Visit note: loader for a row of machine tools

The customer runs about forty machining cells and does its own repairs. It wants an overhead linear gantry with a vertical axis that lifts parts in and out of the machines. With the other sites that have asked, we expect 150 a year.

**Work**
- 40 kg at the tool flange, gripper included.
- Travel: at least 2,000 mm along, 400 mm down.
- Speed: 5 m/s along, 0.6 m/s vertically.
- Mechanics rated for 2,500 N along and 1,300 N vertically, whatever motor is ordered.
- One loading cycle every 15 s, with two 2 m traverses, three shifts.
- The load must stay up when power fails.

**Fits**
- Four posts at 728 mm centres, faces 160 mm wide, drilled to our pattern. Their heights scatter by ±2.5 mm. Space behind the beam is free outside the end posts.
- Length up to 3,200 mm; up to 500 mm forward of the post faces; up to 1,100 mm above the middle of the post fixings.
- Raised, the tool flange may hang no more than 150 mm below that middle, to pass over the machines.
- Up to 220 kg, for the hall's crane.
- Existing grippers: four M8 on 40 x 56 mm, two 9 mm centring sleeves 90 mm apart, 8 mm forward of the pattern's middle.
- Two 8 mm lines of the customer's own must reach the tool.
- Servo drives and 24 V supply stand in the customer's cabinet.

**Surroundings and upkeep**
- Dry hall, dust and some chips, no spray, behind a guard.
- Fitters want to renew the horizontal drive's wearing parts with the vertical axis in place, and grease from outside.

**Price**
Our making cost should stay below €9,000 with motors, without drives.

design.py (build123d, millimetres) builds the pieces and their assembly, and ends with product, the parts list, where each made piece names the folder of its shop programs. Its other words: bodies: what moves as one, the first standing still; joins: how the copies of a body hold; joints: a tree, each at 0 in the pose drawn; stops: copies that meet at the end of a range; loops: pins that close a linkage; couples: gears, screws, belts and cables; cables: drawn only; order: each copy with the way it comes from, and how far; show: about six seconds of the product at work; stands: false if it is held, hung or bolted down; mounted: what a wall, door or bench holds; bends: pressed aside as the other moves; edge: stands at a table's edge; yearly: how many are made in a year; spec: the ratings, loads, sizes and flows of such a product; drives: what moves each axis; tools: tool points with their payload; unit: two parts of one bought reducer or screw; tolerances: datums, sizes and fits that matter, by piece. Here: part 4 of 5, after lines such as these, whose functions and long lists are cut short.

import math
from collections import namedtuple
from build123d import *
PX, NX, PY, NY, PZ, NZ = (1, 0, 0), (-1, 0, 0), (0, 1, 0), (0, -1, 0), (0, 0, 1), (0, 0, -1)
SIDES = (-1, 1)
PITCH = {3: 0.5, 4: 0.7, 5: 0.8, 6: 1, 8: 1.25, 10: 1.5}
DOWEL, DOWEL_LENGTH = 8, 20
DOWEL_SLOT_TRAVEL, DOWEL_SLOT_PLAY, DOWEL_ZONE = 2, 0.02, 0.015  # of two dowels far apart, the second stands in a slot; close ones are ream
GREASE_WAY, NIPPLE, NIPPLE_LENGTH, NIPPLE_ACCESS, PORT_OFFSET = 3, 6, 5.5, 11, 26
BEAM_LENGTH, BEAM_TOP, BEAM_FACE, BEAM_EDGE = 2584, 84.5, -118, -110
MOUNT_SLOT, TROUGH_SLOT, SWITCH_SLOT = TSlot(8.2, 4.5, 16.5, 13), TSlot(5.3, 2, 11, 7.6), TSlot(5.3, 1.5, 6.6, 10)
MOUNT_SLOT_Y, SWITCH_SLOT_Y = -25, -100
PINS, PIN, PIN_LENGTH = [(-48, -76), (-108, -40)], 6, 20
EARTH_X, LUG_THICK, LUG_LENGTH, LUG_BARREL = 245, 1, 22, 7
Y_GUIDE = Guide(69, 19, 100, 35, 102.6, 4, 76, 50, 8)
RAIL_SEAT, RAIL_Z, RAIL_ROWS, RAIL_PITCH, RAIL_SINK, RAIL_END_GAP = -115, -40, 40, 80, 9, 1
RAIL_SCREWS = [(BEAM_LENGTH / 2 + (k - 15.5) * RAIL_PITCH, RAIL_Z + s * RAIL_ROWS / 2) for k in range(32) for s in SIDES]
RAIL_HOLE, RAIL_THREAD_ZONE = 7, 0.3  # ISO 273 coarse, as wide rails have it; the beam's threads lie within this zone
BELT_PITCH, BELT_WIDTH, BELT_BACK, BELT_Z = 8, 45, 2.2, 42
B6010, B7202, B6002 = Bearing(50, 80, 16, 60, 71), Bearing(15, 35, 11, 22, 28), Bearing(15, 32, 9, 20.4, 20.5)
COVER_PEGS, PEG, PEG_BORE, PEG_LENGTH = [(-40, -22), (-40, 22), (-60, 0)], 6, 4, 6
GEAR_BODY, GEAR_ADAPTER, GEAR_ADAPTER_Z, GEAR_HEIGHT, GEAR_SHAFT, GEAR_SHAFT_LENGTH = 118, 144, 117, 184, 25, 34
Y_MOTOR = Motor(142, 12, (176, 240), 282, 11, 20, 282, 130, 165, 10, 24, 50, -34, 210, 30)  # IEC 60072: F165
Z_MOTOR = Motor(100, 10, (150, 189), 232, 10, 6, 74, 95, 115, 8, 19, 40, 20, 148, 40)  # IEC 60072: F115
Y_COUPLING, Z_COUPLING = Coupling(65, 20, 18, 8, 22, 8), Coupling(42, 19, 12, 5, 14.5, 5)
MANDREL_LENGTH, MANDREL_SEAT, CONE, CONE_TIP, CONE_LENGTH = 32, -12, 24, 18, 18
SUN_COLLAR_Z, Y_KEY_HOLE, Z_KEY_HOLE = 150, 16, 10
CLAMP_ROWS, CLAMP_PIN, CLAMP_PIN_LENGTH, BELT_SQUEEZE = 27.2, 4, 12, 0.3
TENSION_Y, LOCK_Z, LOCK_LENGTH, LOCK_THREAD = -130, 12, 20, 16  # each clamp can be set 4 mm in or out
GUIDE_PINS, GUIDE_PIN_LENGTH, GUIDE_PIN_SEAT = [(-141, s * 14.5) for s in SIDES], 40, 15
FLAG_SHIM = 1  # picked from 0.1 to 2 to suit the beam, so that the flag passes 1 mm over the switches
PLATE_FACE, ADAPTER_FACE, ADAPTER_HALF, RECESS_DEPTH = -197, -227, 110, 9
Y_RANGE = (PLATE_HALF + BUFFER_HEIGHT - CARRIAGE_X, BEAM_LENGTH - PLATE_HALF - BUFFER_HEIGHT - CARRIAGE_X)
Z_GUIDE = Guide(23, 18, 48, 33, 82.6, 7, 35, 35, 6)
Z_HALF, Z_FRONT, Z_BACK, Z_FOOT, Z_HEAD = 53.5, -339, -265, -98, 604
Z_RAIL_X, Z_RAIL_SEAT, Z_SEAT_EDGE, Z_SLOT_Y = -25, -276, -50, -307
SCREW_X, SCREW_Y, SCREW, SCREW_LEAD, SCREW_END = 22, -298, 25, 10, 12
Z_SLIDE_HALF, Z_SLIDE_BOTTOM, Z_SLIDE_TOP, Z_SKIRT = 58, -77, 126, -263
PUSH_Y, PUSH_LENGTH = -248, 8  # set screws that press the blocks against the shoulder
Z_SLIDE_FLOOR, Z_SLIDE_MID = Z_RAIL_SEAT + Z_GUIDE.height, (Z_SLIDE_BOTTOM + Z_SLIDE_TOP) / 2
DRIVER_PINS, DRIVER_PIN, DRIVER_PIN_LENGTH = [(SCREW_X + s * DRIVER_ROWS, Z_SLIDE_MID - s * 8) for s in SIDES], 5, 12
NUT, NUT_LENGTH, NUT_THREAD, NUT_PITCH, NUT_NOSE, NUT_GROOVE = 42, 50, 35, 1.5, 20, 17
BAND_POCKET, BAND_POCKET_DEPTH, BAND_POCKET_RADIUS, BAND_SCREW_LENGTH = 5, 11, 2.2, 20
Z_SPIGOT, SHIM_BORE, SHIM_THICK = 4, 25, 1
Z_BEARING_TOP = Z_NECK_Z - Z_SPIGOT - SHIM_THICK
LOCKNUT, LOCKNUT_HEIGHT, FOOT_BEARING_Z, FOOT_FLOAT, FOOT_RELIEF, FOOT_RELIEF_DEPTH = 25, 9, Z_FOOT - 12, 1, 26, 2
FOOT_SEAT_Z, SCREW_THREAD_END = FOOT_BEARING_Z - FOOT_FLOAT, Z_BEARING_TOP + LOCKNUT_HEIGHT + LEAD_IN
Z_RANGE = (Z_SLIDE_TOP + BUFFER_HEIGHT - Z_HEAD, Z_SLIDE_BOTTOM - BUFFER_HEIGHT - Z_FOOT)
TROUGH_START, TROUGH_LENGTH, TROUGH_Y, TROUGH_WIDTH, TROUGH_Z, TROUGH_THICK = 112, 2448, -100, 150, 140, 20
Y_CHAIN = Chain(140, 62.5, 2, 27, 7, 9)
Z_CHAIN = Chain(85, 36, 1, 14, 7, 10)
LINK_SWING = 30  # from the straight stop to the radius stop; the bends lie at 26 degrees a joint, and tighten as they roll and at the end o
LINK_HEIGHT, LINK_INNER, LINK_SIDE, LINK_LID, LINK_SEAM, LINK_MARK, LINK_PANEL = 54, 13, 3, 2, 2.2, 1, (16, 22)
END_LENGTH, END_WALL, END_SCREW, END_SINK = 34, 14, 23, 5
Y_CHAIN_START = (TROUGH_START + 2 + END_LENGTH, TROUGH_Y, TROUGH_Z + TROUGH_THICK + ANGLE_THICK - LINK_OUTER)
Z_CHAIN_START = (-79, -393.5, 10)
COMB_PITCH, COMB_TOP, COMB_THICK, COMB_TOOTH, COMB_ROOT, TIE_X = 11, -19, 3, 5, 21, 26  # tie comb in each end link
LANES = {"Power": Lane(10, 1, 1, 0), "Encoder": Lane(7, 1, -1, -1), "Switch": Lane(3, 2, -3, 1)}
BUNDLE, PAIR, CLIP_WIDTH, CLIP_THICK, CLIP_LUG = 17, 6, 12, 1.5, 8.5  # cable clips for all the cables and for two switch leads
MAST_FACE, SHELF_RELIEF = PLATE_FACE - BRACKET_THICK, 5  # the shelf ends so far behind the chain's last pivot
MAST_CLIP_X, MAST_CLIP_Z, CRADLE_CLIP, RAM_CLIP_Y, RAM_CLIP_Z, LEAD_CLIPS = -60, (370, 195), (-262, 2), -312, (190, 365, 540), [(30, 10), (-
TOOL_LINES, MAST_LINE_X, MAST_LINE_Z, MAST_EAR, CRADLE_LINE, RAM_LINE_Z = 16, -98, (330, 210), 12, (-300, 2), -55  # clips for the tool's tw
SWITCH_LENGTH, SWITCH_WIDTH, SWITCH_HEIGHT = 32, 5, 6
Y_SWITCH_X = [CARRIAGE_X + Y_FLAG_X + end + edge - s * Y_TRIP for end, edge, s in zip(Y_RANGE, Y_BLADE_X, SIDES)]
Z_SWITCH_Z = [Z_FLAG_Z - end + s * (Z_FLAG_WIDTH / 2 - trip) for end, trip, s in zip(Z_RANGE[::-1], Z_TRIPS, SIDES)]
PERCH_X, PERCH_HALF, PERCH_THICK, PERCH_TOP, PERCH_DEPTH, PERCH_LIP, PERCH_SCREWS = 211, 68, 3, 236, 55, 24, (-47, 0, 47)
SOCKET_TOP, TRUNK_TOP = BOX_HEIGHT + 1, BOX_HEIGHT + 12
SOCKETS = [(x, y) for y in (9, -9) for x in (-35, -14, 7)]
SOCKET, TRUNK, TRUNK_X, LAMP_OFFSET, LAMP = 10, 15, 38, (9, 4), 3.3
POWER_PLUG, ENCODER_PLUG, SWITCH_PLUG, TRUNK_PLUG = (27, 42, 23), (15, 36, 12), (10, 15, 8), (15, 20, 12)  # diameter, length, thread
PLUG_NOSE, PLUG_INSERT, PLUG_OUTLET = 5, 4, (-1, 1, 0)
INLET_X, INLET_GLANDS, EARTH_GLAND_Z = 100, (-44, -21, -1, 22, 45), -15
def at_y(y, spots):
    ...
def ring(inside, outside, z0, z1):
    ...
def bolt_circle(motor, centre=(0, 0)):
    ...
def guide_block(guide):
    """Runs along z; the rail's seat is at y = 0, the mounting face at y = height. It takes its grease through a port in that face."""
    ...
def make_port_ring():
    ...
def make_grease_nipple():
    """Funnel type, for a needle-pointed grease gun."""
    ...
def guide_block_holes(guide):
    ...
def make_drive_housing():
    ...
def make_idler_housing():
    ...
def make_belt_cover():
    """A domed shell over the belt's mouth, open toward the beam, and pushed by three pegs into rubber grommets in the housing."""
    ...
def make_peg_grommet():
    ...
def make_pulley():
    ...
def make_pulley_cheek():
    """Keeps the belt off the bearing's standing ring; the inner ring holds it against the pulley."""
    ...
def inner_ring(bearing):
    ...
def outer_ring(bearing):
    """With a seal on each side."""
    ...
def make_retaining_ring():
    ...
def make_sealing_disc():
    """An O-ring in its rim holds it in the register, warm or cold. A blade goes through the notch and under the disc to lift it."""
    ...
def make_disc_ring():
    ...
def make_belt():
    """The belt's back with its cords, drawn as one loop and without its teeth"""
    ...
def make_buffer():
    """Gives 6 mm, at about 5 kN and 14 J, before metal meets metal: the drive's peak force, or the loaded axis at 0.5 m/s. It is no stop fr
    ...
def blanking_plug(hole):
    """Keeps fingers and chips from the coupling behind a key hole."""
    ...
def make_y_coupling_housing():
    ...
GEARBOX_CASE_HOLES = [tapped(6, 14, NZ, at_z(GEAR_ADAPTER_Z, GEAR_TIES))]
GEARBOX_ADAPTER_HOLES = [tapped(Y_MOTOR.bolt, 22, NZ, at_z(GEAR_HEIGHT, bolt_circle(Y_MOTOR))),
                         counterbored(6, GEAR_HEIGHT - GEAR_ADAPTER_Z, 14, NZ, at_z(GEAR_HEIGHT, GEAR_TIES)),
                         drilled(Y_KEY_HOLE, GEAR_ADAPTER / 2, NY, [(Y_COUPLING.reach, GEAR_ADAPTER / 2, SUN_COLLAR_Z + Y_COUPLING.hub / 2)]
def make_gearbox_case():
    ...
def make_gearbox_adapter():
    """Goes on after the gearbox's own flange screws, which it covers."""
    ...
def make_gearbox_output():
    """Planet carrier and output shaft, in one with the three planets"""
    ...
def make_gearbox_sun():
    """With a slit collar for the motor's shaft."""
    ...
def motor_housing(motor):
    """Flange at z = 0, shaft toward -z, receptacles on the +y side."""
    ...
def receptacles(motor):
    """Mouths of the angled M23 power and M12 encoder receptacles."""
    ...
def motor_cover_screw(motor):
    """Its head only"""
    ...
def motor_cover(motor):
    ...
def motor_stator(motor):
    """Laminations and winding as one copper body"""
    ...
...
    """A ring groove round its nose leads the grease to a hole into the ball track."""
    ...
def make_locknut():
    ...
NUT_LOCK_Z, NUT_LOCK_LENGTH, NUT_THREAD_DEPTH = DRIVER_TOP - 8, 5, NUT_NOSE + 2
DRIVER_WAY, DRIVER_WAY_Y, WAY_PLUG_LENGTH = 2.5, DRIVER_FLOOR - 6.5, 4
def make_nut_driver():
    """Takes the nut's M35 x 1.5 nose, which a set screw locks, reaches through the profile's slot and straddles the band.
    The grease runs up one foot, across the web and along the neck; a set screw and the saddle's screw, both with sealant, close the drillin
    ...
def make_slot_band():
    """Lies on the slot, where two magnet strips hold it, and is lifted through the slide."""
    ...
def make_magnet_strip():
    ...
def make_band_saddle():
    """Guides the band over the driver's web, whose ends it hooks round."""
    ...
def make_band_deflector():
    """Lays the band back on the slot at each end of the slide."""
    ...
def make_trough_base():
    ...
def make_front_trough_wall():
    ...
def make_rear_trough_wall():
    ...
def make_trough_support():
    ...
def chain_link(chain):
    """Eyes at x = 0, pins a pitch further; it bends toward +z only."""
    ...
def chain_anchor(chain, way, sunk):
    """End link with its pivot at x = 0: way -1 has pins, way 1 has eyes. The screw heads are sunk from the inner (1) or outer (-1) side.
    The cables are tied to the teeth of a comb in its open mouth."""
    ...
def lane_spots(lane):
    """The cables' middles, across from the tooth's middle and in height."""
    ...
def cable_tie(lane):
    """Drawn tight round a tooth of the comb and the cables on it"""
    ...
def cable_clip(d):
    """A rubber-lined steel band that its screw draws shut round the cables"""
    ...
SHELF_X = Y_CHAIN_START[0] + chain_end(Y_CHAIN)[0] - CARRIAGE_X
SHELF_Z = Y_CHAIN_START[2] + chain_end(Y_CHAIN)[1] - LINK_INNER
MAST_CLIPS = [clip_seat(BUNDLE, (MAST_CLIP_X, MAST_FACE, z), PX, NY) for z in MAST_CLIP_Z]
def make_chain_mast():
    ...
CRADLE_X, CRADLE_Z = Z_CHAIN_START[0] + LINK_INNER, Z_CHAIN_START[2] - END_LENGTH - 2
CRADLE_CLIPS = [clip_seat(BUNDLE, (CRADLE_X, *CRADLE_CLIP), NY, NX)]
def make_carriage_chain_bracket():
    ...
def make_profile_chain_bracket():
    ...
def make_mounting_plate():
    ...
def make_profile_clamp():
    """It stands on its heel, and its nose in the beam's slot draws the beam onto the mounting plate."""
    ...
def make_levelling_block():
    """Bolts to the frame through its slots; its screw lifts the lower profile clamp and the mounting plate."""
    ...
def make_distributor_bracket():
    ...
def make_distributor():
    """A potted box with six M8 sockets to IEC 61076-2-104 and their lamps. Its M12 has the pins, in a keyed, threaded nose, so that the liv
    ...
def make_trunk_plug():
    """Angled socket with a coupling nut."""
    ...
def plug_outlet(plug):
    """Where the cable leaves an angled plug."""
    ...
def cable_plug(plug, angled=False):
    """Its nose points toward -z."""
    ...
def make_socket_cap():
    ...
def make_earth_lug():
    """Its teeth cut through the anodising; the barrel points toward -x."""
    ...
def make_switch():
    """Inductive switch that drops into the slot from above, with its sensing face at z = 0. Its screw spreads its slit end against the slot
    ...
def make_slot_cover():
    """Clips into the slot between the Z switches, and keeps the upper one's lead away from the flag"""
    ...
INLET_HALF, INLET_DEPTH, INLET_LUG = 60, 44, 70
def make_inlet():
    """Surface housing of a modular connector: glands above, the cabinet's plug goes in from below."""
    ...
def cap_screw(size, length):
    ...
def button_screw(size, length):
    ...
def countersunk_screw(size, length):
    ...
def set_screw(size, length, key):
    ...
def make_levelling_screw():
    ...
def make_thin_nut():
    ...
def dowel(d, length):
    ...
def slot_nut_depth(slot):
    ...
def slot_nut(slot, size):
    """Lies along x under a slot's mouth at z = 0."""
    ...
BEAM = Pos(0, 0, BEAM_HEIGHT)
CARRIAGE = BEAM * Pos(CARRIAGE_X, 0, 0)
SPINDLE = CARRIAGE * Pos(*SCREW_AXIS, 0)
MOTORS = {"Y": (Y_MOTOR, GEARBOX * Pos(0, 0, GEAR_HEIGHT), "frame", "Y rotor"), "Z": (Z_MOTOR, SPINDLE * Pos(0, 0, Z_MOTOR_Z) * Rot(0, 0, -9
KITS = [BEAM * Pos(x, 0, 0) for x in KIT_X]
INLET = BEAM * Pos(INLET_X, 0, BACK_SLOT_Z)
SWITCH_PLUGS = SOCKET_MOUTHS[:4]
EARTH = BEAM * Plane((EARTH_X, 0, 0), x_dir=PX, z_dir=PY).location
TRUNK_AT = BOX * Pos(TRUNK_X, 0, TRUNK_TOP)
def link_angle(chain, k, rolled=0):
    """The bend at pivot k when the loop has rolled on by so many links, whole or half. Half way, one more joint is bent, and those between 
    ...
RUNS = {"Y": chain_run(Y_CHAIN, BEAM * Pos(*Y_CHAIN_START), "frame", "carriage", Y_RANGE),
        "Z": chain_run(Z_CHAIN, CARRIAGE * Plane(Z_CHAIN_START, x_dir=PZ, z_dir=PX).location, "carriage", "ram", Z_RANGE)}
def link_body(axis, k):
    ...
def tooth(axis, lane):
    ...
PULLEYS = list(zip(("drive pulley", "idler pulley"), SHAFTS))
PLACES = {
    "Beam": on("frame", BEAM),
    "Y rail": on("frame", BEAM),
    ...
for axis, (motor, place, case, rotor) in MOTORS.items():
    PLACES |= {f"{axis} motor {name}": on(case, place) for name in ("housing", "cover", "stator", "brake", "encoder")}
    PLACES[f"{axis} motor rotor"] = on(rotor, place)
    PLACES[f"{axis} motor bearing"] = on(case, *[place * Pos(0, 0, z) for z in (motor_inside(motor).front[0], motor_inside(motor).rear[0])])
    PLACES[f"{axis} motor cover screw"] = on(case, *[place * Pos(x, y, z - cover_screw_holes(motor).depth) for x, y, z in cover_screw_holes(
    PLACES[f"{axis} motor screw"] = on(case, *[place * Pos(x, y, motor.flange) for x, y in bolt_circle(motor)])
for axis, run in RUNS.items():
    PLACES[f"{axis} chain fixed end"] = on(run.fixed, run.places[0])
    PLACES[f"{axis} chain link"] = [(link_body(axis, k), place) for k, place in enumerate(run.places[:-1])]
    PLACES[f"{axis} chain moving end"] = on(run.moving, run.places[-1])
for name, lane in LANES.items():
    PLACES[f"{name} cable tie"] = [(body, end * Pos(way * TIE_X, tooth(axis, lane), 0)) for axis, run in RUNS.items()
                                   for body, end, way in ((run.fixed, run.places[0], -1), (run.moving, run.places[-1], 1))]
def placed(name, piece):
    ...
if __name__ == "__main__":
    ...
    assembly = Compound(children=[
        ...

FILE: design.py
        *placed("Port O-ring", make_port_ring()),  # Port O-ring
        *placed("Grease nipple", make_grease_nipple()),  # Grease nipple
        *placed("Housing pin", dowel(PIN, PIN_LENGTH)),  # Housing pin
        *placed("Drive housing", make_drive_housing()),  # Drive housing
        *placed("Idler housing", make_idler_housing()),  # Idler housing
        *placed("Housing screw", cap_screw(8, 160)),  # Housing screw
        *placed("Pulley", make_pulley()),  # Pulley
        *placed("Pulley cheek", make_pulley_cheek()),  # Pulley cheek
        *placed("Pulley bearing inner ring", inner_ring(B6010)),  # Pulley bearing inner ring
        *placed("Pulley bearing outer ring", outer_ring(B6010)),  # Pulley bearing outer ring
        *placed("Retaining ring", make_retaining_ring()),  # Retaining ring
        *placed("Sealing disc", make_sealing_disc()),  # Sealing disc
        *placed("Disc O-ring", make_disc_ring()),  # Disc O-ring
        *placed("Toothed belt", make_belt()),  # Toothed belt
        *placed("Belt cover", make_belt_cover()),  # Belt cover
        *placed("Peg grommet", make_peg_grommet()),  # Peg grommet
        *placed("Buffer", make_buffer()),  # Buffer
        *placed("Y expanding hub", make_expanding_hub()),  # Y expanding hub
        *placed("Y coupling spider", spider(Y_COUPLING)),  # Y coupling spider
        *placed("Y clamp hub", clamp_hub(Y_COUPLING, GEAR_SHAFT)),  # Y clamp hub
        *placed("Y hub cone", make_hub_cone()),  # Y hub cone
        *placed("Y cone screw", cap_screw(8, 45)),  # Y cone screw
        *placed("Y hub screw", cap_screw(8, 25)),  # Y hub screw
        *placed("Y coupling housing", make_y_coupling_housing()),  # Y coupling housing
        *placed("Y coupling housing screw", cap_screw(8, 35)),  # Y coupling housing screw
        *placed("Gearbox case", make_gearbox_case()),  # Gearbox case
        *placed("Gearbox planet carrier", make_gearbox_output()),  # Gearbox planet carrier
        *placed("Gearbox sun", make_gearbox_sun()),  # Gearbox sun
        *placed("Gearbox screw", cap_screw(8, 35)),  # Gearbox screw
        *placed("Gearbox motor adapter", make_gearbox_adapter()),  # Gearbox motor adapter
        *placed("Gearbox adapter screw", cap_screw(6, 65)),  # Gearbox adapter screw
        *placed("Y motor housing", motor_housing(Y_MOTOR)),  # Y motor housing
        *placed("Y motor cover", motor_cover(Y_MOTOR)),  # Y motor cover
        *placed("Y motor cover screw", motor_cover_screw(Y_MOTOR)),  # Y motor cover screw
        *placed("Y motor stator", motor_stator(Y_MOTOR)),  # Y motor stator
        *placed("Y motor rotor", motor_rotor(Y_MOTOR)),  # Y motor rotor
        *placed("Y motor bearing", motor_bearing(Y_MOTOR)),  # Y motor bearing
        *placed("Y motor brake", motor_brake(Y_MOTOR)),  # Y motor brake
        *placed("Y motor encoder", motor_encoder(Y_MOTOR)),  # Y motor encoder
        *placed("Y motor screw", cap_screw(10, 30)),  # Y motor screw
        *placed("Y key plug", blanking_plug(Y_KEY_HOLE)),  # Y key plug
        *placed("Y slide", make_y_slide()),  # Y slide
        *placed("Y block screw", cap_screw(8, 20)),  # Y block screw
        *placed("Belt clamp", make_belt_clamp()),  # Belt clamp
        *placed("Clamp block", make_clamp_block()),  # Clamp block
        *placed("Clamp screw", cap_screw(4, 20)),  # Clamp screw
        *placed("Clamp pin", dowel(CLAMP_PIN, CLAMP_PIN_LENGTH)),  # Clamp pin
        *placed("Guide pin", dowel(DOWEL, GUIDE_PIN_LENGTH)),  # Guide pin
        *placed("Tension screw", cap_screw(8, 90)),  # Tension screw
        *placed("Clamp lock screw", set_screw(8, LOCK_LENGTH, 4)),  # Clamp lock screw
        *placed("Left end cover", make_left_end_cover()),  # Left end cover
        *placed("Right end cover", make_right_end_cover()),  # Right end cover
        *placed("End cover screw", countersunk_screw(4, 12)),  # End cover screw
        *placed("Y switch flag", make_y_switch_flag()),  # Y switch flag
        *placed("Flag shim", ring(4.1, 8, 0, FLAG_SHIM)),  # Flag shim
        *placed("Y flag screw", button_screw(4, 10)),  # Y flag screw
        *placed("Dowel", dowel(DOWEL, DOWEL_LENGTH)),  # Dowel
        *placed("Carriage plate", make_carriage_plate()),  # Carriage plate
        *placed("Carriage plate screw", cap_screw(8, 30)),  # Carriage plate screw
        *placed("Chain mast", make_chain_mast()),  # Chain mast
        *placed("Bundle clip", cable_clip(BUNDLE)),  # Bundle clip
        *placed("Lead clip", cable_clip(PAIR)),  # Lead clip
        *placed("Line clip", cable_clip(TOOL_LINES)),  # Line clip
        *placed("Clip screw", cap_screw(5, 8)),  # Clip screw
        *placed("Bracket screw", button_screw(6, 12)),  # Bracket screw
        *placed("Adapter plate", make_adapter_plate()),  # Adapter plate
        *placed("Adapter plate screw", cap_screw(8, 40)),  # Adapter plate screw
        *placed("Z slide", make_z_slide()),  # Z slide
        *placed("Z slide screw", cap_screw(8, 25)),  # Z slide screw
        *placed("Z ball block", guide_block(Z_GUIDE)),  # Z ball block
        *placed("Z block screw", cap_screw(6, 16)),  # Z block screw
        *placed("Block push screw", set_screw(5, PUSH_LENGTH, 2.5)),  # Block push screw
        *placed("Nut driver", make_nut_driver()),  # Nut driver
        *placed("Driver screw", cap_screw(5, 20)),  # Driver screw
        *placed("Driver pin", dowel(DRIVER_PIN, DRIVER_PIN_LENGTH)),  # Driver pin
        *placed("Grease way plug", set_screw(4, WAY_PLUG_LENGTH, 2)),  # Grease way plug
        *placed("Band saddle", make_band_saddle()),  # Band saddle
        *placed("Saddle screw", countersunk_screw(4, 8)),  # Saddle screw
        *placed("Band deflector", make_band_deflector()),  # Band deflector
        *placed("Deflector screw", cap_screw(4, 16)),  # Deflector screw
        *placed("Ball nut", make_ball_nut()),  # Ball nut
        *placed("Nut lock screw", set_screw(4, NUT_LOCK_LENGTH, 2)),  # Nut lock screw
        *placed("Z switch flag", make_z_switch_flag()),  # Z switch flag
        *placed("Z flag screw", button_screw(4, 10)),  # Z flag screw
        *placed("Lock plate", make_lock_plate()),  # Lock plate
        *placed("Lock plate screw", cap_screw(8, 20)),  # Lock plate screw
        *placed("Z profile", make_z_profile()),  # Z profile
        *placed("Z rail", make_z_rail()),  # Z rail
        *placed("Z rail screw", cap_screw(6, 20)),  # Z rail screw
        *placed("Foot cap", make_foot_cap()),  # Foot cap
        *placed("Head cap", make_head_cap()),  # Head cap
        *placed("Cap screw", cap_screw(6, 30)),  # Cap screw
        *placed("Cap pin", dowel(PIN, PIN_LENGTH)),  # Cap pin
        *placed("Magnet strip", make_magnet_strip()),  # Magnet strip
        *placed("Slot band", make_slot_band()),  # Slot band
        *placed("Band screw", set_screw(5, BAND_SCREW_LENGTH, 2.5)),  # Band screw
        *placed("Ball screw", make_ball_screw()),  # Ball screw
        *placed("Foot bearing inner ring", inner_ring(B6002)),  # Foot bearing inner ring
        *placed("Foot bearing outer ring", outer_ring(B6002)),  # Foot bearing outer ring
        *placed("Thrust bearing inner ring", inner_ring(B7202)),  # Thrust bearing inner ring
        *placed("Thrust bearing outer ring", outer_ring(B7202)),  # Thrust bearing outer ring
        *placed("Locknut", make_locknut()),  # Locknut
        *placed("Bearing shim", ring(SHIM_BORE, B7202.outside, 0, SHIM_THICK)),  # Bearing shim
        *placed("Z coupling housing", make_z_coupling_housing()),  # Z coupling housing
        *placed("Z key plug", blanking_plug(Z_KEY_HOLE)),  # Z key plug
        *placed("Z screw hub", clamp_hub(Z_COUPLING, SCREW_END, (135, 315))),  # Z screw hub
        *placed("Z coupling spider", spider(Z_COUPLING)),  # Z coupling spider
        *placed("Z motor hub", clamp_hub(Z_COUPLING, Z_MOTOR.shaft)),  # Z motor hub
        *placed("Z hub screw", cap_screw(5, 16)),  # Z hub screw
        *placed("Motor flange", make_motor_flange()),  # Motor flange
        *placed("Motor flange screw", cap_screw(6, 80)),  # Motor flange screw
        *placed("Z motor housing", motor_housing(Z_MOTOR)),  # Z motor housing
        *placed("Z motor cover", motor_cover(Z_MOTOR)),  # Z motor cover
        *placed("Z motor cover screw", motor_cover_screw(Z_MOTOR)),  # Z motor cover screw
        *placed("Z motor stator", motor_stator(Z_MOTOR)),  # Z motor stator
        *placed("Z motor rotor", motor_rotor(Z_MOTOR)),  # Z motor rotor
        *placed("Z motor bearing", motor_bearing(Z_MOTOR)),  # Z motor bearing
        *placed("Z motor brake", motor_brake(Z_MOTOR)),  # Z motor brake
        *placed("Z motor encoder", motor_encoder(Z_MOTOR)),  # Z motor encoder
        *placed("Z motor screw", cap_screw(8, 25)),  # Z motor screw
        *placed("Carriage chain bracket", make_carriage_chain_bracket()),  # Carriage chain bracket
        *placed("Profile chain bracket", make_profile_chain_bracket()),  # Profile chain bracket
        *placed("Trough support", make_trough_support()),  # Trough support
        *placed("Slot nut M6", slot_nut(MOUNT_SLOT, 6)),  # Slot nut M6
        *placed("Slot screw", cap_screw(6, 16)),  # Slot screw
        *placed("Trough base", make_trough_base()),  # Trough base
        *placed("Front trough wall", make_front_trough_wall()),  # Front trough wall
        *placed("Rear trough wall", make_rear_trough_wall()),  # Rear trough wall
        *placed("Trough screw", countersunk_screw(4, 30)),  # Trough screw
        *placed("Y chain fixed end", chain_anchor(Y_CHAIN, -1, 1)),  # Y chain fixed end
        *placed("Y chain link", chain_link(Y_CHAIN)),  # Y chain link
        *placed("Y chain moving end", chain_anchor(Y_CHAIN, 1, -1)),  # Y chain moving end
        *placed("Z chain fixed end", chain_anchor(Z_CHAIN, -1, -1)),  # Z chain fixed end
        *placed("Z chain link", chain_link(Z_CHAIN)),  # Z chain link
        *placed("Z chain moving end", chain_anchor(Z_CHAIN, 1, -1)),  # Z chain moving end
        *placed("Power cable tie", cable_tie(LANES["Power"])),  # Power cable tie
        *placed("Encoder cable tie", cable_tie(LANES["Encoder"])),  # Encoder cable tie
        *placed("Switch cable tie", cable_tie(LANES["Switch"])),  # Switch cable tie
        *placed("Chain anchor screw", cap_screw(5, 65)),  # Chain anchor screw
        *placed("Chain end screw", cap_screw(5, 55)),  # Chain end screw
        *placed("Mounting plate", make_mounting_plate()),  # Mounting plate
        *placed("Profile clamp", make_profile_clamp()),  # Profile clamp
        *placed("Profile clamp screw", cap_screw(8, 30)),  # Profile clamp screw
        *placed("Levelling block", make_levelling_block()),  # Levelling block
        *placed("Levelling screw", make_levelling_screw()),  # Levelling screw
        *placed("Levelling nut", make_thin_nut()),  # Levelling nut
        *placed("End switch", make_switch()),  # End switch
        *placed("Slot cover", make_slot_cover()),  # Slot cover
        *placed("Distributor bracket", make_distributor_bracket()),  # Distributor bracket
        *placed("Slot nut M5", slot_nut(TROUGH_SLOT, 5)),  # Slot nut M5
        *placed("Distributor bracket screw", cap_screw(5, 10)),  # Distributor bracket screw
        *placed("Distributor", make_distributor()),  # Distributor
        *placed("Distributor screw", cap_screw(3, 25)),  # Distributor screw
        *placed("Switch plug", cable_plug(SWITCH_PLUG, angled=True)),  # Switch plug
        *placed("Socket cap", make_socket_cap()),  # Socket cap
        *placed("Trunk plug", make_trunk_plug()),  # Trunk plug
        *placed("Power plug", cable_plug(POWER_PLUG)),  # Power plug
        *placed("Encoder plug", cable_plug(ENCODER_PLUG)),  # Encoder plug
        *placed("Cable inlet", make_inlet()),  # Cable inlet
        *placed("Earth lug", make_earth_lug()),  # Earth lug
        *placed("Earth screw", cap_screw(6, 12)),  # Earth screw
    ])


# ---------------------------------------------------------------- the product

def copies(name, *numbers):
    return [f"{name}-{k}" for k in numbers or range(1, len(PLACES[name]) + 1)]


def xyz(vector):
    return [round(v, 4) for v in vector]


def made(name, material, finish, **more):
    return {name: {"folder": name.lower().replace(" ", "_"), "material": material, "finish": finish, **more}}


def unit(bought, parts):
    """The parts of one bought unit: (name, material, finish, grams) and any further words."""
    return {name: {"bought": bought, "material": material, "finish": finish, "grams": grams, **(more[0] if more else {})} for name, material, finish, grams, *more in parts}


def threads(holes):
    return {"threads": [{"male": False, "d": hole.d, "pitch": PITCH[hole.d], "from": xyz(point), "to": xyz(Vector(point) + Vector(hole.along) * hole.depth)}
                        for hole in holes if hole.kind == "tap" for point in hole.points]}


def thread(male, d, pitch, z0, z1, centre=(0, 0)):
    return {"threads": [{"male": male, "d": d, "pitch": pitch, "from": [*centre, z0], "to": [*centre, z1]}]}


def plug_thread(plug, male):
    return thread(male, plug[2], 1, -PLUG_NOSE, 0)


def motor_parts(axis, grams):
    sockets = [thread(False, plug[2], 1, z, z + PLUG_NOSE + 0.5, (x, y))["threads"][0] for (x, y, z), plug in zip(receptacles(MOTORS[axis][0]), (POWER_PLUG, ENCODER_PLUG))]
    looks = (("housing", WROUGHT, MOTOR_WHITE, {"threads": sockets}), ("cover", WROUGHT, MOTOR_WHITE), ("stator", "copper", "copper"), ("rotor", STEEL, "steel"),
             ("bearing", BEARING_STEEL, "steel"), ("brake", STEEL, "blackened steel"), ("encoder", "PC", "black plastic"), ("cover screw", STEEL, "blackened steel"))
    return [(f"{axis} motor {name}", material, finish, g, *more) for (name, material, finish, *more), g in zip(looks, grams)]


WROUGHT, EXTRUDED, STAINLESS, STEEL, BEARING_STEEL = "aluminium 6061-T6", "aluminium 6063-T6", "stainless steel 304", "steel C45", "bearing steel 100Cr6"
FREE_STAINLESS, SHEET_STEEL, ACETAL = "stainless steel 303", "steel DC01", "acetal (POM)"
ANODISED, MOTOR_WHITE, CHAIN_BLACK, CABLE_GREY = "aluminium", "#e2e3e4 paint", "#3d3e40 plastic", "#85878a rubber"
SCREWS = {
    "ISO4762 M4x20": ["Clamp screw"], "ISO4762 M3x25": ["Distributor screw"], "ISO4762 M5x10": ["Distributor bracket screw"], "ISO4762 M5x16": ["Z hub screw"],
    "ISO4762 M5x20": ["Driver screw"], "ISO4762 M6x65": ["Gearbox adapter screw"], "ISO4762 M8x45": ["Y cone screw"], "ISO4762 M5x8": ["Clip screw"], "ISO4762 M4x16": ["Deflector screw"],
    "ISO4762 M5x55": ["Chain end screw"], "ISO4762 M5x65": ["Chain anchor screw"], "ISO4762 M6x16": ["Z block screw", "Slot screw"],
    "ISO4762 M6x20": ["Y rail screw", "Z rail screw"], "ISO4762 M6x12": ["Earth screw"], "ISO4762 M6x30": ["Cap screw"], "ISO4762 M6x80": ["Motor flange screw"],
    "ISO4762 M8x20": ["Y block screw", "Lock plate screw"], "ISO4762 M8x25": ["Z slide screw", "Z motor screw", "Y hub screw"], "ISO4762 M8x30": ["Carriage plate screw", "Profile clamp screw"],
    "ISO4762 M8x35": ["Y coupling housing screw", "Gearbox screw"], "ISO4762 M8x40": ["Adapter plate screw"], "ISO4762 M8x90": ["Tension screw"],
    "ISO4762 M8x160": ["Housing screw"], "ISO4762 M10x30": ["Y motor screw"], "ISO4017 M10x90": ["Levelling screw"],
    "ISO10642 M4x12": ["End cover screw"], "ISO10642 M4x30": ["Trough screw"], "ISO10642 M4x8": ["Saddle screw"],
    "ISO7380 M4x10": ["Y flag screw", "Z flag screw"], "ISO7380 M6x12": ["Bracket screw"], "ISO4035 M10": ["Levelling nut"],
    "ISO4026 M4x5": ["Nut lock screw"], "ISO4026 M8x20": ["Clamp lock screw"], "ISO4026 M4x4": ["Grease way plug"], "ISO4026 M5x8": ["Block push screw"],
    "ISO4026 M5x20": ["Band screw"], "ISO2338 5x12": ["Driver pin"], "ISO2338 4x12": ["Clamp pin"], "ISO2338 8x40": ["Guide pin"],
    "ISO2338 6x20": ["Housing pin", "Cap pin"], "ISO2338 8x20": ["Dowel"], "BEARING 6002": ["Foot bearing inner ring", "Foot bearing outer ring"]}

DISTRIBUTOR_THREADS = {"threads": [thread(False, SWITCH_PLUG[2], 1, SOCKET_TOP - PLUG_NOSE - 0.5, SOCKET_TOP, spot)["threads"][0] for spot in SOCKETS]
                       + thread(True, TRUNK_PLUG[2], 1, TRUNK_TOP - PLUG_NOSE - 1, TRUNK_TOP, (TRUNK_X, 0))["threads"]}

PIECES = {name: {"bought": standard} for standard, names in SCREWS.items() for name in names}
for name in ("Beam", "Z profile", "Trough base", "Front trough wall", "Rear trough wall"):
    PIECES |= made(name, EXTRUDED, ANODISED)
for name in ("Drive housing", "Idler housing", "Y coupling housing", "Y slide", "Left end cover", "Right end cover", "Carriage plate", "Adapter plate", "Z slide",
             "Foot cap", "Head cap", "Z coupling housing", "Motor flange", "Mounting plate", "Profile clamp", "Levelling block"):
    PIECES |= made(name, WROUGHT, ANODISED)
for name in ("Chain mast", "Carriage chain bracket", "Profile chain bracket", "Distributor bracket", "Trough support", "Belt clamp", "Lock plate"):
    PIECES |= made(name, STAINLESS, "stainless steel")
for name in ("Pulley", "Pulley cheek", "Clamp block"):
    PIECES |= made(name, FREE_STAINLESS, "stainless steel")
for name in ("Y switch flag", "Z switch flag"):
    PIECES |= made(name, SHEET_STEEL, "zinc steel")
PIECES |= (
    made("Nut driver", WROUGHT, ANODISED, **thread(False, NUT_THREAD, NUT_PITCH, DRIVER_TOP - NUT_THREAD_DEPTH, DRIVER_TOP, SCREW_AXIS))
    | made("Band saddle", ACETAL, "#2e2f31 plastic") | made("Band deflector", ACETAL, "#2e2f31 plastic")
    | made("Belt cover", "ABS", "#0596e0 plastic") | made("Sealing disc", ACETAL, "#4a4b4d plastic")
    | unit("wide profile rail guide, size 35, with cover strip", [("Y rail", BEARING_STEEL, "steel", 24500), ("Y rail strip", STAINLESS, "stainless steel", 390),
                                                                  ("Y ball block", BEARING_STEEL, "steel", 1300, threads(guide_block_holes(Y_GUIDE)))])
    | unit("profile rail guide, size 25", [("Z rail", BEARING_STEEL, "steel", 1870), ("Z ball block", BEARING_STEEL, "steel", 450, threads(guide_block_holes(Z_GUIDE)))])
    | unit("ball screw 25 x 10 with nut", [("Ball screw", STEEL, "steel", 2700, thread(True, B7202.bore, 1, Z_BEARING_TOP - 1, SCREW_THREAD_END)),
                                           ("Ball nut", BEARING_STEEL, "steel", 400, thread(True, NUT_THREAD, NUT_PITCH, -NUT_NOSE, 0))])
    | unit("slotted locknut KMK 2, M15 x 1, with locking insert", [("Locknut", STEEL, "blackened steel", 18, thread(False, B7202.bore, 1, 0, LOCKNUT_HEIGHT))])
    | unit("shim ring DIN 988 25 x 35 x 1", [("Bearing shim", "spring steel", "steel", 4)])
    | unit("deep-groove ball bearing 6010-2RS, 50 x 80 x 16", [("Pulley bearing inner ring", BEARING_STEEL, "steel", 130), ("Pulley bearing outer ring", BEARING_STEEL, "steel", 130)])
    | unit("angular-contact ball bearing 7202-2RS, 15 x 35 x 11, matched for a preloaded pair", [("Thrust bearing inner ring", BEARING_STEEL, "steel", 20), ("Thrust bearing outer ring", BEARING_STEEL, "steel", 25)])
    | unit("circlip DIN 472 80 x 2.5", [("Retaining ring", "spring steel", "blackened steel", 22, {"flexible": True})])
    | unit("toothed belt HTD 8M, 45 wide, polyurethane with steel cords", [("Toothed belt", "TPU", "#c9cbcd plastic", 1600)])
    | unit("push-in polyurethane buffer 16 x 20, 95 Shore A", [("Buffer", "TPU", "black rubber", 5)])
    | unit("funnel grease nipple DIN 3405 A, M6", [("Grease nipple", STEEL, "zinc steel", 1.5, thread(True, NIPPLE, PITCH[NIPPLE], -NIPPLE_LENGTH, 0))])
    | unit("O-ring 3 x 1.5, NBR 70", [("Port O-ring", "rubber NBR", "black rubber", 0.03)])
    | unit("shim ring DIN 988 4 x 8 x 1", [("Flag shim", "spring steel", "steel", 0.3)])
    | unit("hardened magnetic stainless sealing band 20 x 0.1, cut to length", [("Slot band", "stainless steel 420", "stainless steel", 11, {"flexible": True})])
    | unit("self-adhesive magnet strip 2.5 x 1.5, cut to length", [("Magnet strip", "rubber NBR", "black rubber", 9)])
    | unit("slot cover for a 5 mm slot, cut to length", [("Slot cover", "PVC", "#85878a plastic", 6, {"flexible": True})])
    | unit("O-ring 92 x 1.5, NBR 70", [("Disc O-ring", "rubber NBR", "black rubber", 0.7)])
    | unit("rubber grommet for a 6 mm peg in a 9 mm hole", [("Peg grommet", "rubber NBR", "black rubber", 0.4)])
    | unit("ribbed blanking plug for a 16 mm hole", [("Y key plug", "rubber NBR", "black rubber", 2)])
    | unit("ribbed blanking plug for a 10 mm hole", [("Z key plug", "rubber NBR", "black rubber", 0.8)])
    | unit("rubber-lined cable clip DIN 3016, 17 x 12", [("Bundle clip", SHEET_STEEL, "zinc steel", 9)])
    | unit("rubber-lined cable clip DIN 3016, 6 x 12", [("Lead clip", SHEET_STEEL, "zinc steel", 5)])
    | unit("rubber-lined cable clip DIN 3016, 16 x 12", [("Line clip", SHEET_STEEL, "zinc steel", 9)])
    | unit("cable tie 3.6 x 100", [(f"{name} cable tie", "PA6", "black plastic", 0.3, {"flexible": True}) for name in LANES])
    | unit("toothed ring terminal M6, 6 mm2", [("Earth lug", "copper", "tin", 3)])
    | unit("M8 cover cap", [("Socket cap", "PA6", "#2e2f31 plastic", 0.5, plug_thread(SWITCH_PLUG, True))])
    | unit("jaw coupling 65 with expanding hub, 32 / 25", [("Y expanding hub", WROUGHT, "aluminium", 230), ("Y hub cone", STEEL, "steel", 40, thread(False, 8, PITCH[8], 0, CONE_LENGTH)),
                                                           ("Y coupling spider", "TPU", "red plastic", 35), ("Y clamp hub", WROUGHT, "aluminium", 170, threads(clamp_holes(Y_COUPLING)))])
    | unit("jaw coupling 42 x 50, 12 / 19", [("Z screw hub", WROUGHT, "aluminium", 70, threads(clamp_holes(Z_COUPLING))), ("Z coupling spider", "TPU", "red plastic", 10),
                                             ("Z motor hub", WROUGHT, "aluminium", 60, threads(clamp_holes(Z_COUPLING)))])
    | unit("planetary gearbox 120, 3:1", [("Gearbox case", WROUGHT, ANODISED, 2400, threads(GEARBOX_CASE_HOLES)), ("Gearbox planet carrier", STEEL, "steel", 1700),
                                          ("Gearbox sun", STEEL, "steel", 1100, threads(clamp_holes(Y_COUPLING, SUN_COLLAR_Z))),
                                          ("Gearbox motor adapter", WROUGHT, ANODISED, 2500, threads(GEARBOX_ADAPTER_HOLES))])
    | unit("servo motor 140, 7.7 Nm, 3,900 rpm, 565 V 5.2 A, with 24 V brake and absolute encoder", motor_parts("Y", (2900, 600, 3900, 2300, 170, 1200, 120, 3)))
    | unit("servo motor 100, 5.7 Nm, 3,600 rpm, 565 V 3.3 A, with 24 V brake and absolute encoder", motor_parts("Z", (1700, 300, 2700, 1300, 70, 600, 120, 1.5)))
    | unit("energy chain, closed, 118 x 50 inside, pitch 62.5, R 135, with tie combs", [(f"Y chain {name}", "PA6-GF30", CHAIN_BLACK, g) for name, g in (("fixed end", 80), ("link", 90), ("moving end", 80))])
    | unit("energy chain, closed, 63 x 50 inside, pitch 36, R 83, with tie combs", [(f"Z chain {name}", "PA6-GF30", CHAIN_BLACK, g) for name, g in (("fixed end", 62), ("link", 38), ("moving end", 62))])
    | unit("slot nut 8, M6", [("Slot nut M6", STEEL, "zinc steel", 14, thread(False, 6, 1, -slot_nut_depth(MOUNT_SLOT), -0.8))])
    | unit("slot nut 5, M5", [("Slot nut M5", STEEL, "zinc steel", 4, thread(False, 5, 0.8, -slot_nut_depth(TROUGH_SLOT), -TROUGH_SLOT.lip))])
    | unit("drop-in inductive proximity switch for a slot, 24 V PNP, 2 mm range, 3-core lead, with clamp screw", [("End switch", "PA6-GF30", "black plastic", 6)])
    | unit("sensor distributor box, potted, IP67, 24 V 2 A, six M8 sockets to one M12 plug", [("Distributor", "PA6-GF30", "#2e2f31 plastic", 130, DISTRIBUTOR_THREADS)])
    | unit("M8 cable plug, angled, 3 poles", [("Switch plug", "TPU", "#2e2f31 plastic", 5, plug_thread(SWITCH_PLUG, True))])
    | unit("M12 cable socket, female, angled, 8 poles", [("Trunk plug", "TPU", "#2e2f31 plastic", 14, plug_thread(TRUNK_PLUG, False))])
    | unit("M23 motor cable plug, 8 poles, 30 A", [("Power plug", "zinc", "steel", 110, plug_thread(POWER_PLUG, True))])

    | unit("M12 encoder cable plug, 8 poles", [("Encoder plug", "zinc", "steel", 25, plug_thread(ENCODER_PLUG, True))])
    | unit("modular connector in a surface housing, 40 A, with earth contact and six glands", [("Cable inlet", "aluminium A380", "grey paint", 520)]))

BODIES = {"frame": []}
for name, spots in PLACES.items():
    for copy, (body, _) in zip(copies(name), spots):
        if body != "frame":
            BODIES.setdefault(body, []).append(copy)


def joint(name, kind, parent, moves, place, axis, **more):
    return {"name": name, "type": kind, "on": parent, "moves": moves, "at": xyz(place.position), "axis": xyz(axis), **more}


JOINTS = [joint("Y", "slide", "frame", "carriage", CARRIAGE * Pos(0, RAIL_SEAT - Y_GUIDE.rail_height / 2, RAIL_Z), PX, range=Y_RANGE),
          joint("Z", "slide", "carriage", "ram", CARRIAGE * Pos(Z_RAIL_X, Z_RAIL_SEAT + Z_GUIDE.rail_height / 2, Z_SLIDE_MID), PZ, range=Z_RANGE),
          *[joint(body, "hinge", "frame", body, shaft * Pos(0, 0, BELT_Z), PZ) for body, shaft in PULLEYS],
          joint("Y rotor", "hinge", "frame", "Y rotor", MOTORS["Y"][1], PZ),
          joint("screw", "hinge", "ram", "screw", SPINDLE * Pos(0, 0, Z_BEARING_TOP), PZ)]
# Each joint of a chain swings freely from straight to its radius stop.
LOOPS = []
for axis, run in RUNS.items():
    pin = -Plane(run.places[0]).y_dir
    for k in run.hinges:
        bend = link_angle(run.chain, k)
        JOINTS.append(joint(link_body(axis, k), "hinge", link_body(axis, k - 1), link_body(axis, k), run.places[k], pin, range=[-bend, LINK_SWING + 0.1 - bend], limp=True))
    LOOPS.append({"between": [link_body(axis, run.hinges[-1]), run.moving], "at": xyz(run.places[run.hinges.stop].position), "axis": xyz(pin)})


def pairs(first, second, kind):
    return [[a, b, kind] for a, b in zip(first, second * len(first) if len(second) == 1 else second)]


JOINS = [
    *pairs(copies("Pulley bearing inner ring"), copies("Pulley", 1, 1, 2, 2), "press"),
    *pairs(copies("Foot bearing inner ring"), ["Ball screw-1"], "press"),
    *pairs(copies("Disc O-ring"), ["Drive housing-1", "Idler housing-1", "Idler housing-1"], "press"),
    *pairs(copies("Disc O-ring"), copies("Sealing disc"), "press"),
    *pairs(copies("Peg grommet"), ["Drive housing-1"] * len(COVER_PEGS) + ["Idler housing-1"] * len(COVER_PEGS), "press"),
    *pairs(copies("Peg grommet"), [cover for cover in copies("Belt cover") for _ in COVER_PEGS], "press"),
    *pairs(copies("Y key plug"), ["Y coupling housing-1", "Gearbox motor adapter-1"], "press"),
    *pairs(copies("Z key plug"), ["Z coupling housing-1"], "press"),
    *pairs(copies("Guide pin"), ["Y slide-1"], "press"),
    *pairs(copies("Driver pin"), ["Nut driver-1"], "press"),
    *pairs(copies("Cap pin"), ["Z profile-1"], "press"),
    *pairs(copies("Magnet strip"), ["Z profile-1"], "glue"),
    *pairs(copies("Slot cover"), ["Z profile-1"], "snap"),
    *[join for name in LANES for join in pairs(copies(f"{name} cable tie"), [f"{axis} chain {end} end-1" for axis in RUNS for end in ("fixed", "moving")], "tie")],
    *pairs(copies("Buffer"), ["Drive housing-1", "Idler housing-1", "Foot cap-1", "Head cap-1"], "press"),
    # The expanding hub clamps from inside, by its cone; the other four are slit collars
    *pairs(["Y expanding hub-1", "Y clamp hub-1", "Gearbox sun-1", "Z screw hub-1", "Z motor hub-1"],
           ["Pulley-1", "Gearbox planet carrier-1", "Y motor rotor-1", "Ball screw-1", "Z motor rotor-1"], "clamp"),
    *pairs(copies("End switch"), ["Beam-1", "Beam-1", "Z profile-1", "Z profile-1"], "clamp")]


# Order of assembly

def put(names, way, travel, **more):
    return {"put": [c for name in ([names] if isinstance(names, str) else names) for c in (copies(name) if name in PLACES else [name])], "from": way, "travel": travel, **more}


def drive_in(name, travel, *numbers):
    """Each along its own axis."""
    steps = {}
    for copy in copies(name, *numbers):
        way = tuple(round(v) for v in Plane(PLACES[name][int(copy.rpartition("-")[2]) - 1][1]).z_dir)
        steps.setdefault(way, []).append(copy)
    return [put(group, way, travel) for way, group in steps.items()]


def group(name, first, *steps):
    return {"group": name, "steps": [put(first, PZ, 10), *steps]}


def housing_steps(k, housing, way):
    inner, outer = "Pulley bearing inner ring", "Pulley bearing outer ring"
    pulley = group(f"pulley {k}", f"Pulley-{k}", *[put(names, side, 25) for n, side in ((2 * k - 1, NZ), (2 * k, PZ))
                                                   for names in ([f"Pulley cheek-{n}"], [f"{inner}-{n}", f"{outer}-{n}"])])
    return [group(housing, f"{housing}-1", pulley, put(f"@pulley {k}", PZ, 110), put(f"Retaining ring-{k}", PZ, 15), *drive_in("Buffer", 30, k),
                  *drive_in("Peg grommet", 15, 3 * k - 2, 3 * k - 1, 3 * k), put(f"Belt cover-{k}", NY, 40)),
            put(f"@{housing}", way, 30), *drive_in("Housing screw", 170, 3 * k - 2, 3 * k - 1, 3 * k)]


def disc_steps(k, way):
    return [group(f"disc {k}", f"Sealing disc-{k}", put(f"Disc O-ring-{k}", PZ, 5)), put(f"@disc {k}", way, 10)]


def clamp_steps(k, hand):
    """Each clamp is screwed together outside the slide and pushed in from its end."""
    both = (2 * k - 1, 2 * k)
    return [put(copies("Guide pin", *both), (hand, 0, 0), 105),
            group(f"clamp {k}", f"Belt clamp-{k}", put(copies("Clamp pin", *both), NY, 10), put(f"Clamp block-{k}", NY, 20), *drive_in("Clamp screw", 35, *range(4 * k - 3, 4 * k + 1))),
            {"put": [f"@clamp {k}"], "path": [[hand * 80, 0, 0], [0, -70, 0]]}]


def motor_steps(axis):
    """The flange screws go in from the side, through the hollowed corners."""
    motor, place, *_ = MOTORS[axis]
    ways = [(place * Pos(x, y, 0)).position - place.position for x, y in bolt_circle(motor)]
    return [put([f"{axis} motor {name}" for name in ("housing", "cover", "cover screw", "stator", "rotor", "bearing", "brake", "encoder")], PZ, 70),
            *[{"put": [screw], "path": [[0, 0, 32], xyz(way)]} for screw, way in zip(copies(f"{axis} motor screw"), ways)]]


def chain_steps(axis):
    return [{"put": [copy], "in_place": "opened"} for copy in copies(f"{axis} chain fixed end") + copies(f"{axis} chain link") + copies(f"{axis} chain moving end")]


Z_MODULE = group(
    "Z module", "Z profile", put("Z rail", PY, 30), *drive_in("Z rail screw", 30), put("Z ball block-2", PZ, 600), put("Z ball block-1", NZ, 130),
    put("Magnet strip", PY, 5),
    group("spindle", "Nut driver", *drive_in("Grease way plug", 10), put("Band saddle", PY, 20), *drive_in("Saddle screw", 20), put("Driver pin", PY, 10),
          put(["Ball screw", "Ball nut"], PZ, 200), *drive_in("Nut lock screw", 10), put(["Foot bearing inner ring", "Foot bearing outer ring"], NZ, 20)),
    put("@spindle", PZ, 730), put(copies("Cap pin", 1, 2), NZ, 15), put(copies("Cap pin", 3, 4), PZ, 15),
    put("Foot cap", NZ, 20), put("Head cap", PZ, 70), *drive_in("Cap screw", 45), *drive_in("Buffer", 30, 3, 4),
    *[put([f"Thrust bearing inner ring-{k}", f"Thrust bearing outer ring-{k}"], PZ, 60) for k in (1, 2)], put("Locknut", PZ, 35), put("Bearing shim", PZ, 35),
    {"put": ["Slot band-1"], "in_place": "threaded"}, put(copies("Port O-ring", 3, 4, 5), PY, 5),
    group("Z slide", "Z slide", put("Band deflector", NY, 25), *drive_in("Deflector screw", 35), *drive_in("Grease nipple", 10, 3, 4, 5)),
    put("@Z slide", PY, 30), *drive_in("Block push screw", 12), *drive_in("Z block screw", 25), *drive_in("Driver screw", 30), *drive_in("Band screw", 25),
    put(copies("End switch", 3, 4), NX, 10), put("Slot cover", NX, 10),
    put("Z switch flag", NX, 10), *drive_in("Z flag screw", 15),
    put("Lock plate", PX, 10), *drive_in("Lock plate screw", 30),
    put("Z coupling housing", PZ, 40), put("Z screw hub", PZ, 60), put("Z coupling spider", PZ, 40), put("Z motor hub", PZ, 40),
    put("Motor flange", PZ, 10), *drive_in("Motor flange screw", 95), *motor_steps("Z"), *drive_in("Z hub screw", 75), *drive_in("Z key plug", 10),
    put(copies("Dowel", 5, 6), PY, 15), put("Adapter plate", PY, 20), *drive_in("Z slide screw", 45))
ORDER = [
    put("Beam", PZ, 10), put("Y rail", NY, 30), *drive_in("Y rail screw", 30), put("Y rail strip", NY, 5),
    put("Y ball block-1", NX, 1270), put("Y ball block-2", PX, 1290), put("Slot nut M6", NX, 2400),
    put(copies("Housing pin", 1, 2), NX, 15), put(copies("Housing pin", 3, 4), PX, 15),
    *housing_steps(1, "Drive housing", NX), *housing_steps(2, "Idler housing", PX), *disc_steps(1, NZ), *disc_steps(2, NZ), *disc_steps(3, PZ),
    put(copies("Port O-ring", 1, 2), NY, 5), put("Y slide", NY, 40), *drive_in("Y block screw", 30), *drive_in("Grease nipple", 10, 1, 2), *clamp_steps(1, -1), *clamp_steps(2, 1),
    # The open belt is fed round both pulleys first, and its ends lie in the clamps when these are screwed shut
    {"put": ["Toothed belt-1"], "in_place": "threaded"},
    *drive_in("Tension screw", 105), *drive_in("Clamp lock screw", 90), put("Left end cover", NX, 10), put("Right end cover", PX, 10), *drive_in("End cover screw", 15),
    put(copies("End switch", 1, 2), PZ, 10), put("Flag shim", PZ, 5), put("Y switch flag", PZ, 10), *drive_in("Y flag screw", 12),
    group("expanding hub", "Y expanding hub", put("Y hub cone", NZ, 25), *drive_in("Y cone screw", 65)), put("@expanding hub", PZ, 50),
    put("Y coupling spider", PZ, 25), put("Y clamp hub", PZ, 25), put("Y coupling housing", PZ, 70), *drive_in("Y coupling housing screw", 85),
    put(["Gearbox case", "Gearbox planet carrier", "Gearbox sun"], PZ, 45), *drive_in("Gearbox screw", 120),
    put("Gearbox motor adapter", PZ, 60), *drive_in("Gearbox adapter screw", 85), *motor_steps("Y"), *drive_in("Y hub screw", 105), *drive_in("Y key plug", 10),
    put("Mounting plate", PY, 20), put(copies("Profile clamp", 1, 2, 3, 4), PZ, 20), put(copies("Profile clamp", 5, 6, 7, 8), NZ, 20), *drive_in("Profile clamp screw", 45),
    *[step for k in range(1, len(KITS) + 1) for step in (
        group(f"levelling kit {k}", f"Levelling screw-{k}", put(f"Levelling nut-{k}", PZ, 95), put(f"Levelling block-{k}", PZ, 90)), put(f"@levelling kit {k}", NZ, 20))],
    put("Trough support", PZ, 20), put("Cable inlet", PY, 20), *drive_in("Slot screw", 20), *drive_in("Earth lug", 10), *drive_in("Earth screw", 15), put("Trough base", PZ, 20),
    put(["Front trough wall", "Rear trough wall"], PZ, 20), *drive_in("Trough screw", 40),
    put(copies("Dowel", 1, 2), NY, 15), put("Carriage plate", NY, 20), *drive_in("Carriage plate screw", 45),
    put("Chain mast", NY, 200), *drive_in("Bracket screw", 15, 1, 2, 3, 4), put(copies("Dowel", 3, 4), NY, 15),
    Z_MODULE, put("@Z module", NY, 40), *drive_in("Adapter plate screw", 55),
    put(["Carriage chain bracket", "Profile chain bracket"], NY, 20), *drive_in("Bracket screw", 15, 5, 6, 7, 8),
    *drive_in("Bundle clip", 10), *drive_in("Lead clip", 10), *drive_in("Line clip", 10), *drive_in("Clip screw", 15), *chain_steps("Y"), *chain_steps("Z"),
    *drive_in("Chain anchor screw", 75), *drive_in("Chain end screw", 65), *[{"put": [tie], "in_place": "tied"} for name in LANES for tie in copies(f"{name} cable tie")],
    put("Slot nut M5", NX, 170), put("Distributor bracket", NY, 70), *drive_in("Distributor bracket screw", 15),
    put("Distributor", PZ, 30), *drive_in("Distributor screw", 30),
    *[step for name in ("Socket cap", "Switch plug", "Trunk plug", "Power plug", "Encoder plug") for step in drive_in(name, 12)]]


# Cables

def stations(body, frame, *marks):
    """(x, y, z, heading) in the frame."""
    return [[body, xyz((frame * Pos(x, y, z)).position), xyz((Rot(*frame.orientation) * Pos(Vector(way).normalized())).position)] for x, y, z, way in marks]


def lane_spot(axis, lane, k):
    side, height = lane_spots(lane)[k]
    return tooth(axis, lane) + side, height


def through_chain(axis, side, height):
    run = RUNS[axis]
    marks = stations(run.fixed, run.places[0], (-END_LENGTH, side, height, PX))
    for k in range(run.hinges.start - 1, run.hinges.stop):
        marks += stations(link_body(axis, k), run.places[k], (run.chain.pitch / 2, side, height, PX))
    return marks + stations(run.moving, run.places[-1], (END_LENGTH, side, height, PX))


def through_clips(body, seats, d, spot, way):
    """The spot counts from each clip's middle, toward its screw and away from the face."""
    points = [seat.from_local_coords((spot[0] - d / 2 - CLIP_LUG, 0, spot[1] + d / 2 + CLIP_THICK)) for seat in seats]
    return stations(body, CARRIAGE, *[(*(point + Vector(way) * s * CLIP_WIDTH / 2), way) for point in points for s in SIDES])


MOUTH_Z = Y_CHAIN_START[2] + COMB_TOP + LANES["Power"].d / 2
BUNDLE_SPOTS = {"Power": [(-3.5, 0)], "Encoder": [(5, 0)], "Switch": [(3, -6.2), (3, 6.2)]}


def to_ram(name, k=0):
    """Through the Y chain, down the mast and the bracket in their clips, and through the Z chain."""
    (y_side, height), (z_side, _), spot = lane_spot("Y", LANES[name], k), lane_spot("Z", LANES[name], k), BUNDLE_SPOTS[name][k]
    top, y, out = SHELF_Z + LINK_INNER - height, Z_CHAIN_START[1] - z_side, SHELF_X - END_LENGTH - 50 - y_side
    over = stations("carriage", CARRIAGE, (out, TROUGH_Y - 72, top, NY), (out, MAST_FACE - 10 - spot[1], top - 45, NZ))
    under = stations("carriage", CARRIAGE, (Z_CHAIN_START[0] + height, (y + CRADLE_CLIP[0]) / 2, CRADLE_Z - 55 - z_side, NY))
    clips = through_clips("carriage", MAST_CLIPS + CRADLE_CLIPS, BUNDLE, spot, NZ)
    past_slide = stations("carriage", CARRIAGE, (CRADLE_X - 8 + 0.7 * (spot[0] - spot[1]), ADAPTER_FACE - 8 - 0.7 * sum(spot), Z_SLIDE_TOP, (-0.2, -0.5, -1)),
                          (CRADLE_X - 10 - spot[1], CRADLE_CLIP[0] - spot[0], 50, NZ))
    return through_chain("Y", y_side, height) + over + clips[:-2] + past_slide + clips[-2:] + under + through_chain("Z", z_side, height)


def ram_mouth(name, k=0):
    side, height = lane_spot("Z", LANES[name], k)
    return ARM_X + LINK_INNER - height, Z_CHAIN_START[1] - side


def gland(k, way):
    return stations("frame", INLET, (INLET_GLANDS[k], INLET_DEPTH / 2, 22, way))


def motor_plug(axis, k, lead):
    """The straight before a motor's plug, and the plug."""
    motor, place, case, _ = MOTORS[axis]
    x, y, z = receptacles(motor)[k]
    z -= (POWER_PLUG, ENCODER_PLUG)[k][1]
    return stations(case, place, (x, y, z - lead, PZ), (x, y, z, PZ))


def z_motor_cable(k, name, inlet):
    """From the Z chain it loops round to the profile's side, where three clips hold it."""
    (x, y), spot = ram_mouth(name), BUNDLE_SPOTS[name][0]
    rise = stations("frame", BEAM, (INLET_X + INLET_GLANDS[inlet] - 12, INLET_DEPTH / 2, 130, PZ), (68 - 16 * k, -36, MOUTH_Z, NY))
    up = Vector(Z_HALF + BUNDLE / 2 + CLIP_THICK, RAM_CLIP_Y - spot[0])
    across = up - Vector(x, y)
    loop = stations("ram", CARRIAGE, (x + across.X / 2, y + across.Y / 2, ARM_Z - across.length / 2, across), (up.X, up.Y, ARM_Z, PZ))
    return gland(inlet, PZ) + rise + to_ram(name) + loop + through_clips("ram", RAM_CLIPS, BUNDLE, spot, PZ) + motor_plug("Z", k, 60 + 120 * k)


def from_plug(k):
    """From the distributor, over its bracket's lip and back along the chain's top."""
    behind = [(PERCH_X + SOCKETS[k][0] - 38, -108 + 5 * k, 266, NX)] if SOCKETS[k][1] > 0 else []
    return stations("frame", SWITCH_PLUGS[k], (*plug_outlet(SWITCH_PLUG), PLUG_OUTLET)) + stations("frame", BEAM, *behind)


def y_switch_cable(k, plug):
    y, lane = SWITCH_SLOT_Y, BEAM_TOP - (3.5, 8)[k]
    return from_plug(plug) + stations("frame", BEAM, (70, y + 8 * k, 245, NX), (24 - 8 * k, y, 195, NZ), (24 - 8 * k, y, 100, NZ), (40, y, lane, PX),
                                      (Y_SWITCH_X[k] - SWITCH_LENGTH / 2, y, lane, PX))


def z_switch_cable(k, plug):
    """From the Z chain it is clipped across the profile's front, and enters the slot below the flag's reach."""
    (x, y), side, spot = ram_mouth("Switch", k), lane_spot("Y", LANES["Switch"], k)[0], ((k - 0.5) * LANES["Switch"].d, 0)
    depth, cross = -Z_HALF + (3.5, 8)[k], LEAD_CLIPS[1][1] + spot[0]
    loop = stations("frame", BEAM, (104, TROUGH_Y + side + 10 * k, 240, NX), (82, TROUGH_Y + side, 215, NZ))
    front = through_clips("ram", FRONT_CLIPS[:1], PAIR, spot, NZ) + stations("ram", CARRIAGE, (LEAD_CLIPS[0][0] - spot[0], Z_FRONT - 4.5, cross + 25, NZ))
    slot = stations("ram", CARRIAGE, (-46, Z_FRONT - 4.5, cross, NX), (-Z_HALF - 4, Z_FRONT + 8, cross, PY), (-Z_HALF - 4, Z_SLOT_Y, cross + 14, PZ),
                    (depth, Z_SLOT_Y, -28, PZ), (depth, Z_SLOT_Y, Z_SWITCH_Z[k] - SWITCH_LENGTH / 2, PZ))
    return from_plug(plug) + loop + to_ram("Switch", k) + front + through_clips("ram", FRONT_CLIPS[1:], PAIR, spot, NX) + slot


def cable(d, marks, finish=CABLE_GREY):
    return {"d": d, "finish": finish, "through": marks}


# The two servo drives, the 24 V supply, their fuses and the stop circuit stand in the cabinet, which plugs into the cable inlet.
# 565 V link, Y drive: 5.2 A rated, 24 A peak -> Y motor; 24 V 1 A brake output -> Y brake; cable 1 (4 x 2.5 + 2 pairs), M23
# 5 V 0.2 A from the Y drive -> Y encoder; cable 2 (4 shielded pairs), M12
# 565 V link, Z drive: 3.3 A rated, limited to 6 A peak -> Z motor; 24 V 0.8 A brake output -> Z brake; cable 3 (4 x 1 + 2 pairs), M23, through both chains
# 5 V 0.2 A from the Z drive -> Z encoder; cable 4 (4 shielded pairs), M12, through both chains
# 24 V, fused at 0.5 A -> distributor, six inputs back to the drives; cable 5 (8 x 0.25), M12
# 24 V 15 mA each from the distributor -> Y end switches, cables 6 and 7; Z end switches, cables 8 and 9, through both chains; M8
# Protective earth -> each motor's case by the fourth core of its power cable, and the beam by cable 10 (6 mm2) on a screw of its own
# Cables 3, 4, 8 and 9 are drag-chain types, rated for a moving bend radius of 7.5 diameters.
# The drives know their place from the absolute encoders and ramp down before their software limits: Y needs 0.6 m from 5 m/s with the payload, Z 14 mm.
# The end switches stop Z from full speed, and Y from the 1.5 m/s that the drive allows until it is referenced.
# The Y drive allows full speed only with the ram raised.
# The gantry works behind a guard. Its door and the stop button ramp both drives down, drop both brake outputs and then take the torque off (STO).
CABLES = [
    cable(13, gland(0, PZ) + motor_plug("Y", 0, 220)),
    cable(7, gland(1, PZ) + stations("frame", BEAM, (20, 42, 150, (-1, 0, 1))) + motor_plug("Y", 1, 220)),
    cable(LANES["Power"].d, z_motor_cable(0, "Power", 3)),
    cable(LANES["Encoder"].d, z_motor_cable(1, "Encoder", 2)),
    cable(6, gland(4, PZ) + stations("frame", BEAM, (INLET_X + INLET_GLANDS[4], -8, 220, PZ)) + stations("frame", TRUNK_AT, (*plug_outlet(TRUNK_PLUG), -Vector(PLUG_OUTLET)))),
    cable(3, y_switch_cable(0, 1)), cable(3, y_switch_cable(1, 2)),
    cable(LANES["Switch"].d, z_switch_cable(0, 3)), cable(LANES["Switch"].d, z_switch_cable(1, 0)),
    cable(4.5, stations("frame", INLET, (INLET_HALF + 10, INLET_DEPTH / 2, EARTH_GLAND_Z, PX)) + stations("frame", EARTH, (-LUG_LENGTH, 0, LUG_BARREL / 2 + 0.3, PX)), "#7ab51d rubber")]


def work_cycle(*stops):
    """Both axes travel from stop to stop, counted in links that their chains roll on."""
    steps, now = [], (0, 0)
    for target, seconds in stops:
        count = round(2 * max(abs(b - a) for a, b in zip(now, target)))
        for _ in range(count):
            now = tuple(a + ((b > a) - (b < a)) / 2 for a, b in zip(now, target))
            move = {}
            for (axis, run), rolled in zip(RUNS.items(), now):
                move[axis] = 2 * run.chain.pitch * rolled
                move |= {link_body(axis, k): link_angle(run.chain, k, rolled) - link_angle(run.chain, k) for k in run.hinges}
            steps.append({"move": move, "seconds": seconds / count, "steady": True})
    return steps


def rail_threads():
    """The beam's threads for the rail, each within its zone, counted from the seat, the shoulder and the drive end."""
    inside, shoulder = RAIL_SEAT + 5, RAIL_Z - Y_GUIDE.rail_width / 2
    return {"datums": [[BEAM_LENGTH / 2, RAIL_SEAT, RAIL_Z], [BEAM_LENGTH / 2, RAIL_SEAT - 1, shoulder], [0, inside, RAIL_Z]],
            "features": [{"at": list(point), "position": RAIL_THREAD_ZONE} for point in at_y(inside, RAIL_SCREWS)]}


def dowel_pair(seats, beside):
    """Two reamed holes close together, counted from their face and the first of them."""
    middles = [xyz(Vector(point) + Vector(seats.along) * seats.depth / 2) for point in seats.points]
    return {"datums": [xyz(Vector(seats.points[0]) + Vector(beside) * seats.d), middles[0]],
            "features": [{"at": middle, "size": "H7", "position": DOWEL_ZONE} for middle in middles]}
